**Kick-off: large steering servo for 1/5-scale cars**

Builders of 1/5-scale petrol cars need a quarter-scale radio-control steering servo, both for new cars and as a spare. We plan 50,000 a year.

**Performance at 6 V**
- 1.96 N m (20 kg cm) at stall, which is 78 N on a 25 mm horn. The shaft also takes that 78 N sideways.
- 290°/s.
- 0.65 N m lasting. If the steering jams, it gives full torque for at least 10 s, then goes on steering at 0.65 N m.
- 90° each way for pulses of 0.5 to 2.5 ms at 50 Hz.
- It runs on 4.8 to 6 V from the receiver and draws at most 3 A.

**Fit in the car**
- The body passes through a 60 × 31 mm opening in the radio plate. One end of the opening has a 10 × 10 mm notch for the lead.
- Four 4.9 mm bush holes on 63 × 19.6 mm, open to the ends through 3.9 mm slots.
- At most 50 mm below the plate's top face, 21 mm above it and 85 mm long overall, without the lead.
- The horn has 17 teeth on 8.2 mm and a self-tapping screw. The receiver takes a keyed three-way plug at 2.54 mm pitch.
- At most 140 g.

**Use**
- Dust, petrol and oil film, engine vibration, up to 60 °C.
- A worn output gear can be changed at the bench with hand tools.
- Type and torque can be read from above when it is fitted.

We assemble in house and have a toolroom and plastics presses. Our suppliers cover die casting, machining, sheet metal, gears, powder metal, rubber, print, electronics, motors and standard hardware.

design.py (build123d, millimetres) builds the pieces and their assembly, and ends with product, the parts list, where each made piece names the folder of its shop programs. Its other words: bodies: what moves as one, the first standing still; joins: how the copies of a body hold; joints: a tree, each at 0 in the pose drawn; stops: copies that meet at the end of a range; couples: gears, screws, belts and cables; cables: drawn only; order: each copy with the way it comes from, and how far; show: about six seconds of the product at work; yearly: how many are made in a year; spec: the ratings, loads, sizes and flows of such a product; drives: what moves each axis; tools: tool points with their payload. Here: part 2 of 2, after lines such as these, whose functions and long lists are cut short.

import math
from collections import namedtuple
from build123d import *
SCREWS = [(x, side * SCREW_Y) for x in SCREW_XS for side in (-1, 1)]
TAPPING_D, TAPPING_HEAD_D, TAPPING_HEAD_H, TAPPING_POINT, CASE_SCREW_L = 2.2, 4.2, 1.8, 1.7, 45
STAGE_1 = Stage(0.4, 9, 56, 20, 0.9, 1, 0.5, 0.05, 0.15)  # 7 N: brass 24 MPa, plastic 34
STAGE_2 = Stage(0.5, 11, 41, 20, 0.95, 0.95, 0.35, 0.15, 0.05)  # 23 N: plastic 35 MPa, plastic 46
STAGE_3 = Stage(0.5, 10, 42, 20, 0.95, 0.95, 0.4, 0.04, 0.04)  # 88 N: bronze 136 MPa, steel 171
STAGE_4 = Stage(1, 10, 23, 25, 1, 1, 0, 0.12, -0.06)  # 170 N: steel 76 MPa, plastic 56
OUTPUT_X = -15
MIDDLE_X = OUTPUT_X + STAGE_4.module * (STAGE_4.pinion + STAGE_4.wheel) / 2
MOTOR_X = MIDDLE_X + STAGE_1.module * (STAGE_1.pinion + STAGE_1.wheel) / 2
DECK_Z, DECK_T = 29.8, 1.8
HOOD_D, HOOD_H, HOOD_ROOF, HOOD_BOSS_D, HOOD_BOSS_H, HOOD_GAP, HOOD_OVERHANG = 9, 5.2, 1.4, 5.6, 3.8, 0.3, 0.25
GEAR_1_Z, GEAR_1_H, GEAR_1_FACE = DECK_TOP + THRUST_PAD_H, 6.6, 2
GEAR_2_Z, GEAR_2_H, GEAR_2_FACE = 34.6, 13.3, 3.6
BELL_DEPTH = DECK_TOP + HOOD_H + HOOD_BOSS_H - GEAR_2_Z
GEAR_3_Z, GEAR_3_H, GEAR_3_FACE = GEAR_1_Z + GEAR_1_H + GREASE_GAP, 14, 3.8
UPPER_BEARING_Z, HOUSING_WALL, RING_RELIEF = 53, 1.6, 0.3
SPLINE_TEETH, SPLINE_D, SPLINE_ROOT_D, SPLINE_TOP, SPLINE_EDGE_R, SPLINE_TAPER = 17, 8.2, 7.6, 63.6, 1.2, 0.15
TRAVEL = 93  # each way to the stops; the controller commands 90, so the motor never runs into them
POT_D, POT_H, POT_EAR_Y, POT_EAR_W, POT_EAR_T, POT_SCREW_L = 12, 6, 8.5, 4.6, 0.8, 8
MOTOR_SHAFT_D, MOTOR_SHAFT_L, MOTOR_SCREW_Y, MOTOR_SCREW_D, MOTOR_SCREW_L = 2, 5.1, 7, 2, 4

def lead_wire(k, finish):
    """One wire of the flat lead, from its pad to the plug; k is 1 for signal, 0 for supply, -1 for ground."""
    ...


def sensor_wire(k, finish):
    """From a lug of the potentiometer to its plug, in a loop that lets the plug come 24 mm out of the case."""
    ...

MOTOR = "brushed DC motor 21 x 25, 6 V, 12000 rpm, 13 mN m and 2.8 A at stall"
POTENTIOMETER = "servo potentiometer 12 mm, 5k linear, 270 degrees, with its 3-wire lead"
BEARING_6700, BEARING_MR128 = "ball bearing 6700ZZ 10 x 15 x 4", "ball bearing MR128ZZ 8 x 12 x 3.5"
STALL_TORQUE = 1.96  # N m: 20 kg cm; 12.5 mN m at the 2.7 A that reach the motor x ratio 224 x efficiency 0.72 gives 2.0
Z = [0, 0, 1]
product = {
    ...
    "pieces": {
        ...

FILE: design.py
        "Strain relief": {"folder": "strain_relief", "material": "rubber NBR", "finish": "black rubber"},
        "Output gear": {"folder": "output_gear", "material": "PA6-GF30", "finish": "white plastic"},
        "Third gear": {"folder": "gear_3", "material": "sintered steel", "finish": "steel"},
        "Second gear": {"folder": "gear_2", "material": "PA6-GF30", "finish": "#e9e3d0 plastic"},
        "Second pinion": {"folder": "second_pinion", "material": "phosphor bronze", "finish": "bronze"},
        "First gear": {"folder": "gear_1", "material": "PBT-GF30", "finish": "white plastic"},
        "Motor pinion": {"folder": "motor_pinion", "material": "brass C360", "finish": "brass"},
        "Coupler": {"folder": "coupler", "material": "acetal (POM)", "finish": "white plastic"},
        "Control board": {"folder": "control_board", "material": "FR4", "finish": "green plastic"},
        "Middle pin": {"bought": "hardened dowel pin 3 m6 x 28", "material": "steel", "finish": "steel", "grams": 1.55},
        "Hood pin": {"bought": "hardened dowel pin 2 m6 x 18", "material": "steel", "finish": "steel", "grams": 0.45},
        "Upper bearing inner ring": {"bought": BEARING_6700, "material": "steel", "finish": "steel", "grams": 0.7},
        "Upper bearing outer ring": {"bought": BEARING_6700, "material": "steel", "finish": "steel", "grams": 1.2},
        "Lower bearing inner ring": {"bought": BEARING_MR128, "material": "steel", "finish": "steel", "grams": 0.4},
        "Lower bearing outer ring": {"bought": BEARING_MR128, "material": "steel", "finish": "steel", "grams": 0.6},
        "Motor": {"bought": MOTOR, "material": "steel", "finish": "zinc steel", "grams": 29,
                  "threads": [{"male": False, "d": MOTOR_SCREW_D, "pitch": 0.4, "from": [0, y, 0], "to": [0, y, -3]} for y in (-MOTOR_SCREW_Y, MOTOR_SCREW_Y)]},
        "Motor shaft": {"bought": MOTOR, "material": "steel", "finish": "steel", "grams": 0.7},
        "Potentiometer": {"bought": POTENTIOMETER, "material": "steel", "finish": "zinc steel", "grams": 2.5},
        "Potentiometer shaft": {"bought": POTENTIOMETER, "material": "brass", "finish": "brass", "grams": 2},
        "Plug": {"bought": "keyed 3-pin receiver plug, crimp sockets at 2.54 mm, 6 V DC 3 A", "material": "PA6", "finish": "black plastic", "grams": 0.6},
        "Sensor socket": {"bought": "JST ZH header B3B-ZR, 3 pins at 1.5 mm, keyed, 1 A", "material": "PA6", "finish": "white plastic", "grams": 0.1},
        "Sensor plug": {"bought": "JST ZH plug ZHR-3 with crimp contacts, keyed, 1 A", "material": "PA6", "finish": "white plastic", "grams": 0.1},
        "Case screw": {"bought": f"TAPPING {TAPPING_D}x{CASE_SCREW_L}", "finish": "blackened steel"},
        "Potentiometer screw": {"bought": f"TAPPING {TAPPING_D}x{POT_SCREW_L}"},
        "Motor screw": {"bought": f"ISO7045 M{MOTOR_SCREW_D}x{MOTOR_SCREW_L}"},  # set with thread locker
    },
    "bodies": {
        "case": ["Middle case-1"],
        "output": ["Output gear-1", "Coupler-1", "Potentiometer shaft-1", "Upper bearing inner ring-1", "Lower bearing outer ring-1"],
        "third gear": ["Third gear-1"],
        "second gear": ["Second gear-1", "Second pinion-1"],
        "first gear": ["First gear-1"],
        "rotor": ["Motor shaft-1", "Motor pinion-1"],
    },
    "joins": [
        ["Motor pinion-1", "Motor shaft-1", "press"],
        ["Second pinion-1", "Second gear-1", "press"],
        ["Middle pin-1", "Middle case-1", "press"],
        ["Hood pin-1", "Middle case-1", "press"],
        ["Lower bearing outer ring-1", "Output gear-1", "press"],
        ["Upper bearing outer ring-1", "Top case-1", "press"],
        ["Coupler-1", "Output gear-1", "press"],
        ["Coupler-1", "Potentiometer shaft-1", "press"],
        ["Control board-1", "Motor-1", "solder"],
        ["Sensor socket-1", "Control board-1", "solder"],
        ["Sensor plug-1", "Sensor socket-1", "press"],
        ["Label-1", "Top case-1", "glue"],
    ],
    "joints": [
        {"name": "output", "type": "hinge", "on": "case", "moves": "output", "at": [OUTPUT_X, 0, UPPER_BEARING_Z], "axis": Z, "range": [-TRAVEL, TRAVEL]},
        {"name": "third gear", "type": "hinge", "on": "case", "moves": "third gear", "at": [MIDDLE_X, 0, GEAR_3_Z], "axis": Z},
        {"name": "second gear", "type": "hinge", "on": "case", "moves": "second gear", "at": [MOTOR_X, 0, GEAR_2_Z + BELL_DEPTH], "axis": Z},
        {"name": "first gear", "type": "hinge", "on": "case", "moves": "first gear", "at": [MIDDLE_X, 0, GEAR_1_Z], "axis": Z},
        {"name": "rotor", "type": "hinge", "on": "case", "moves": "rotor", "at": [MOTOR_X, 0, DECK_Z], "axis": Z},
    ],
    "stops": [{"joint": "output", "at": end, "between": ["Output gear-1", "Top case-1"]} for end in (-TRAVEL, TRAVEL)],
    "couples": [
        {"follows": "third gear", "drive": "output", "ratio": -STAGE_4.wheel / STAGE_4.pinion, "between": ["Third gear-1", "Output gear-1"]},
        {"follows": "second gear", "drive": "third gear", "ratio": -STAGE_3.wheel / STAGE_3.pinion, "between": ["Second pinion-1", "Third gear-1"]},
        {"follows": "first gear", "drive": "second gear", "ratio": -STAGE_2.wheel / STAGE_2.pinion, "between": ["First gear-1", "Second gear-1"]},
        {"follows": "rotor", "drive": "first gear", "ratio": -STAGE_1.wheel / STAGE_1.pinion, "between": ["Motor pinion-1", "First gear-1"]},
    ],
    "drives": [{"joint": "output", "by": ["Motor-1", "Motor shaft-1"], "rated": 0.65, "peak": STALL_TORQUE, "speed": 290, "brake": False}],
    "tools": [{"on": "Output gear-1", "at": [OUTPUT_X, 0, SPLINE_TOP], "payload_kg": 8}],  # the stall load at the end of a 25 mm horn; no horn is fitted, so the point lies on the spline
    # Supply 4.8 to 6 V from the receiver, 2.7 A at stall: plug (3 A), red and black 22 AWG wires, J1.2 and J1.3, 220 uF.
    # Rail 4 V, 10 mA, from regulator U2: controller U1 and the potentiometer.
    # Motor: H-bridge Q1 to Q4 (20 V, 35 A MOSFETs), fed straight from the lead; its terminals are soldered into the board at M1.
    # Overload: U1 reads the motor's current at shunt R6 and sums its heat. It gives the full stall current for 15 s, then folds back to 0.9 A (2 W, the rated torque) and goes on steering.
    # Potentiometer: three sensor wires to the keyed plug in J2, the wiper to an analogue input of U1. Its centre and ends are stored in U1 through TP1, from below, with the servo running and the cover off.
    # Command: white wire, J1.1, pulses of 0.5 to 2.5 ms at 50 Hz for 90 degrees each way. No brake or stop button: the bridge opens when the pulses end.
    # U1 closes the position loop and keeps the dead time of the bridge; its program is left out
    "cables": [
        lead_wire(1, "white plastic"), lead_wire(0, "#f0301a plastic"), lead_wire(-1, "black plastic"),
        sensor_wire(-1, "red plastic"), sensor_wire(0, "yellow plastic"), sensor_wire(1, "green plastic"),
    ],
    "order": [
        {"put": ["Middle case-1"]},
        {"group": "motor", "steps": [{"put": ["Motor-1", "Motor shaft-1"]}, {"put": ["Motor pinion-1"], "from": Z, "travel": 6}]},
        {"put": ["@motor"], "from": [0, 0, -1], "travel": 35},
        {"put": ["Motor screw-1", "Motor screw-2"], "from": Z, "travel": 20},
        {"put": ["First gear-1"], "path": [[-HOOD_OVERHANG - 0.1, 0, 0], [0, 0, 15]]},
        {"put": ["Middle pin-1", "Hood pin-1"], "from": Z, "travel": 20},
        {"group": "bell", "steps": [{"put": ["Second gear-1"]}, {"put": ["Second pinion-1"], "from": Z, "travel": 9}]},
        {"put": ["@bell"], "from": Z, "travel": 22},
        {"group": "output", "steps": [{"put": ["Output gear-1"]}, {"put": ["Coupler-1"], "from": [0, 0, -1], "travel": 10},
                                      {"put": ["Lower bearing inner ring-1", "Lower bearing outer ring-1"], "from": [0, 0, -1], "travel": 6}]},  # pressed by its outer ring
        {"put": ["@output"], "from": Z, "travel": 20},
        {"put": ["Third gear-1"], "from": Z, "travel": 26},
        {"group": "roof", "steps": [{"put": ["Top case-1"]},
                                    {"put": ["Upper bearing inner ring-1", "Upper bearing outer ring-1"], "from": [0, 0, -1], "travel": 24}]},  # pressed by its outer ring
        {"put": ["@roof"], "from": Z, "travel": 32},
        {"put": ["Potentiometer-1", "Potentiometer shaft-1"], "from": [0, 0, -1], "travel": 45},  # centred by the coupler, then screwed tight
        {"put": ["Potentiometer screw-1", "Potentiometer screw-2"], "from": [0, 0, -1], "travel": 35},
        {"group": "board", "steps": [{"put": ["Control board-1"]}, {"put": ["Sensor socket-1"], "from": Z, "travel": 5},
                                     {"put": ["Sensor plug-1"], "from": Z, "travel": 6}]},  # plugged in under the open case
        {"put": ["@board"], "from": [0, 0, -1], "travel": 20},
        {"put": ["Strain relief-1"], "from": [0, 0, -1], "travel": 12},  # it is on the lead before that is soldered
        {"put": ["Bottom cover-1"], "from": [0, 0, -1], "travel": 10},
        {"put": [f"Case screw-{k + 1}" for k in range(len(SCREWS))], "from": [0, 0, -1], "travel": 50},
        {"put": ["Label-1"], "from": Z, "travel": 10},
        {"put": ["Plug-1"], "from": Z, "travel": 10},  # it comes crimped to the lead, with the board
    ],
    "show": [
        {"move": {"output": 85}, "seconds": 1.2},
        {"move": {"output": -85}, "seconds": 2},
        {"move": {"output": 35}, "seconds": 1.2},
        {"move": {"output": -35}, "seconds": 0.9},
        {"move": {"output": 0}, "seconds": 0.7},
    ],
    "spec": {
        "grams": 125,
        "size": [None, None, SPLINE_TOP],
        "volts": 6,
        "watts": 16,
        "loads": [{"joint": "output", "newton_metres": STALL_TORQUE}, {"on": "Output gear-1", "newtons": 78, "way": [0, 1, 0], "at": [OUTPUT_X, 0, SPLINE_TOP]}],
    },
}
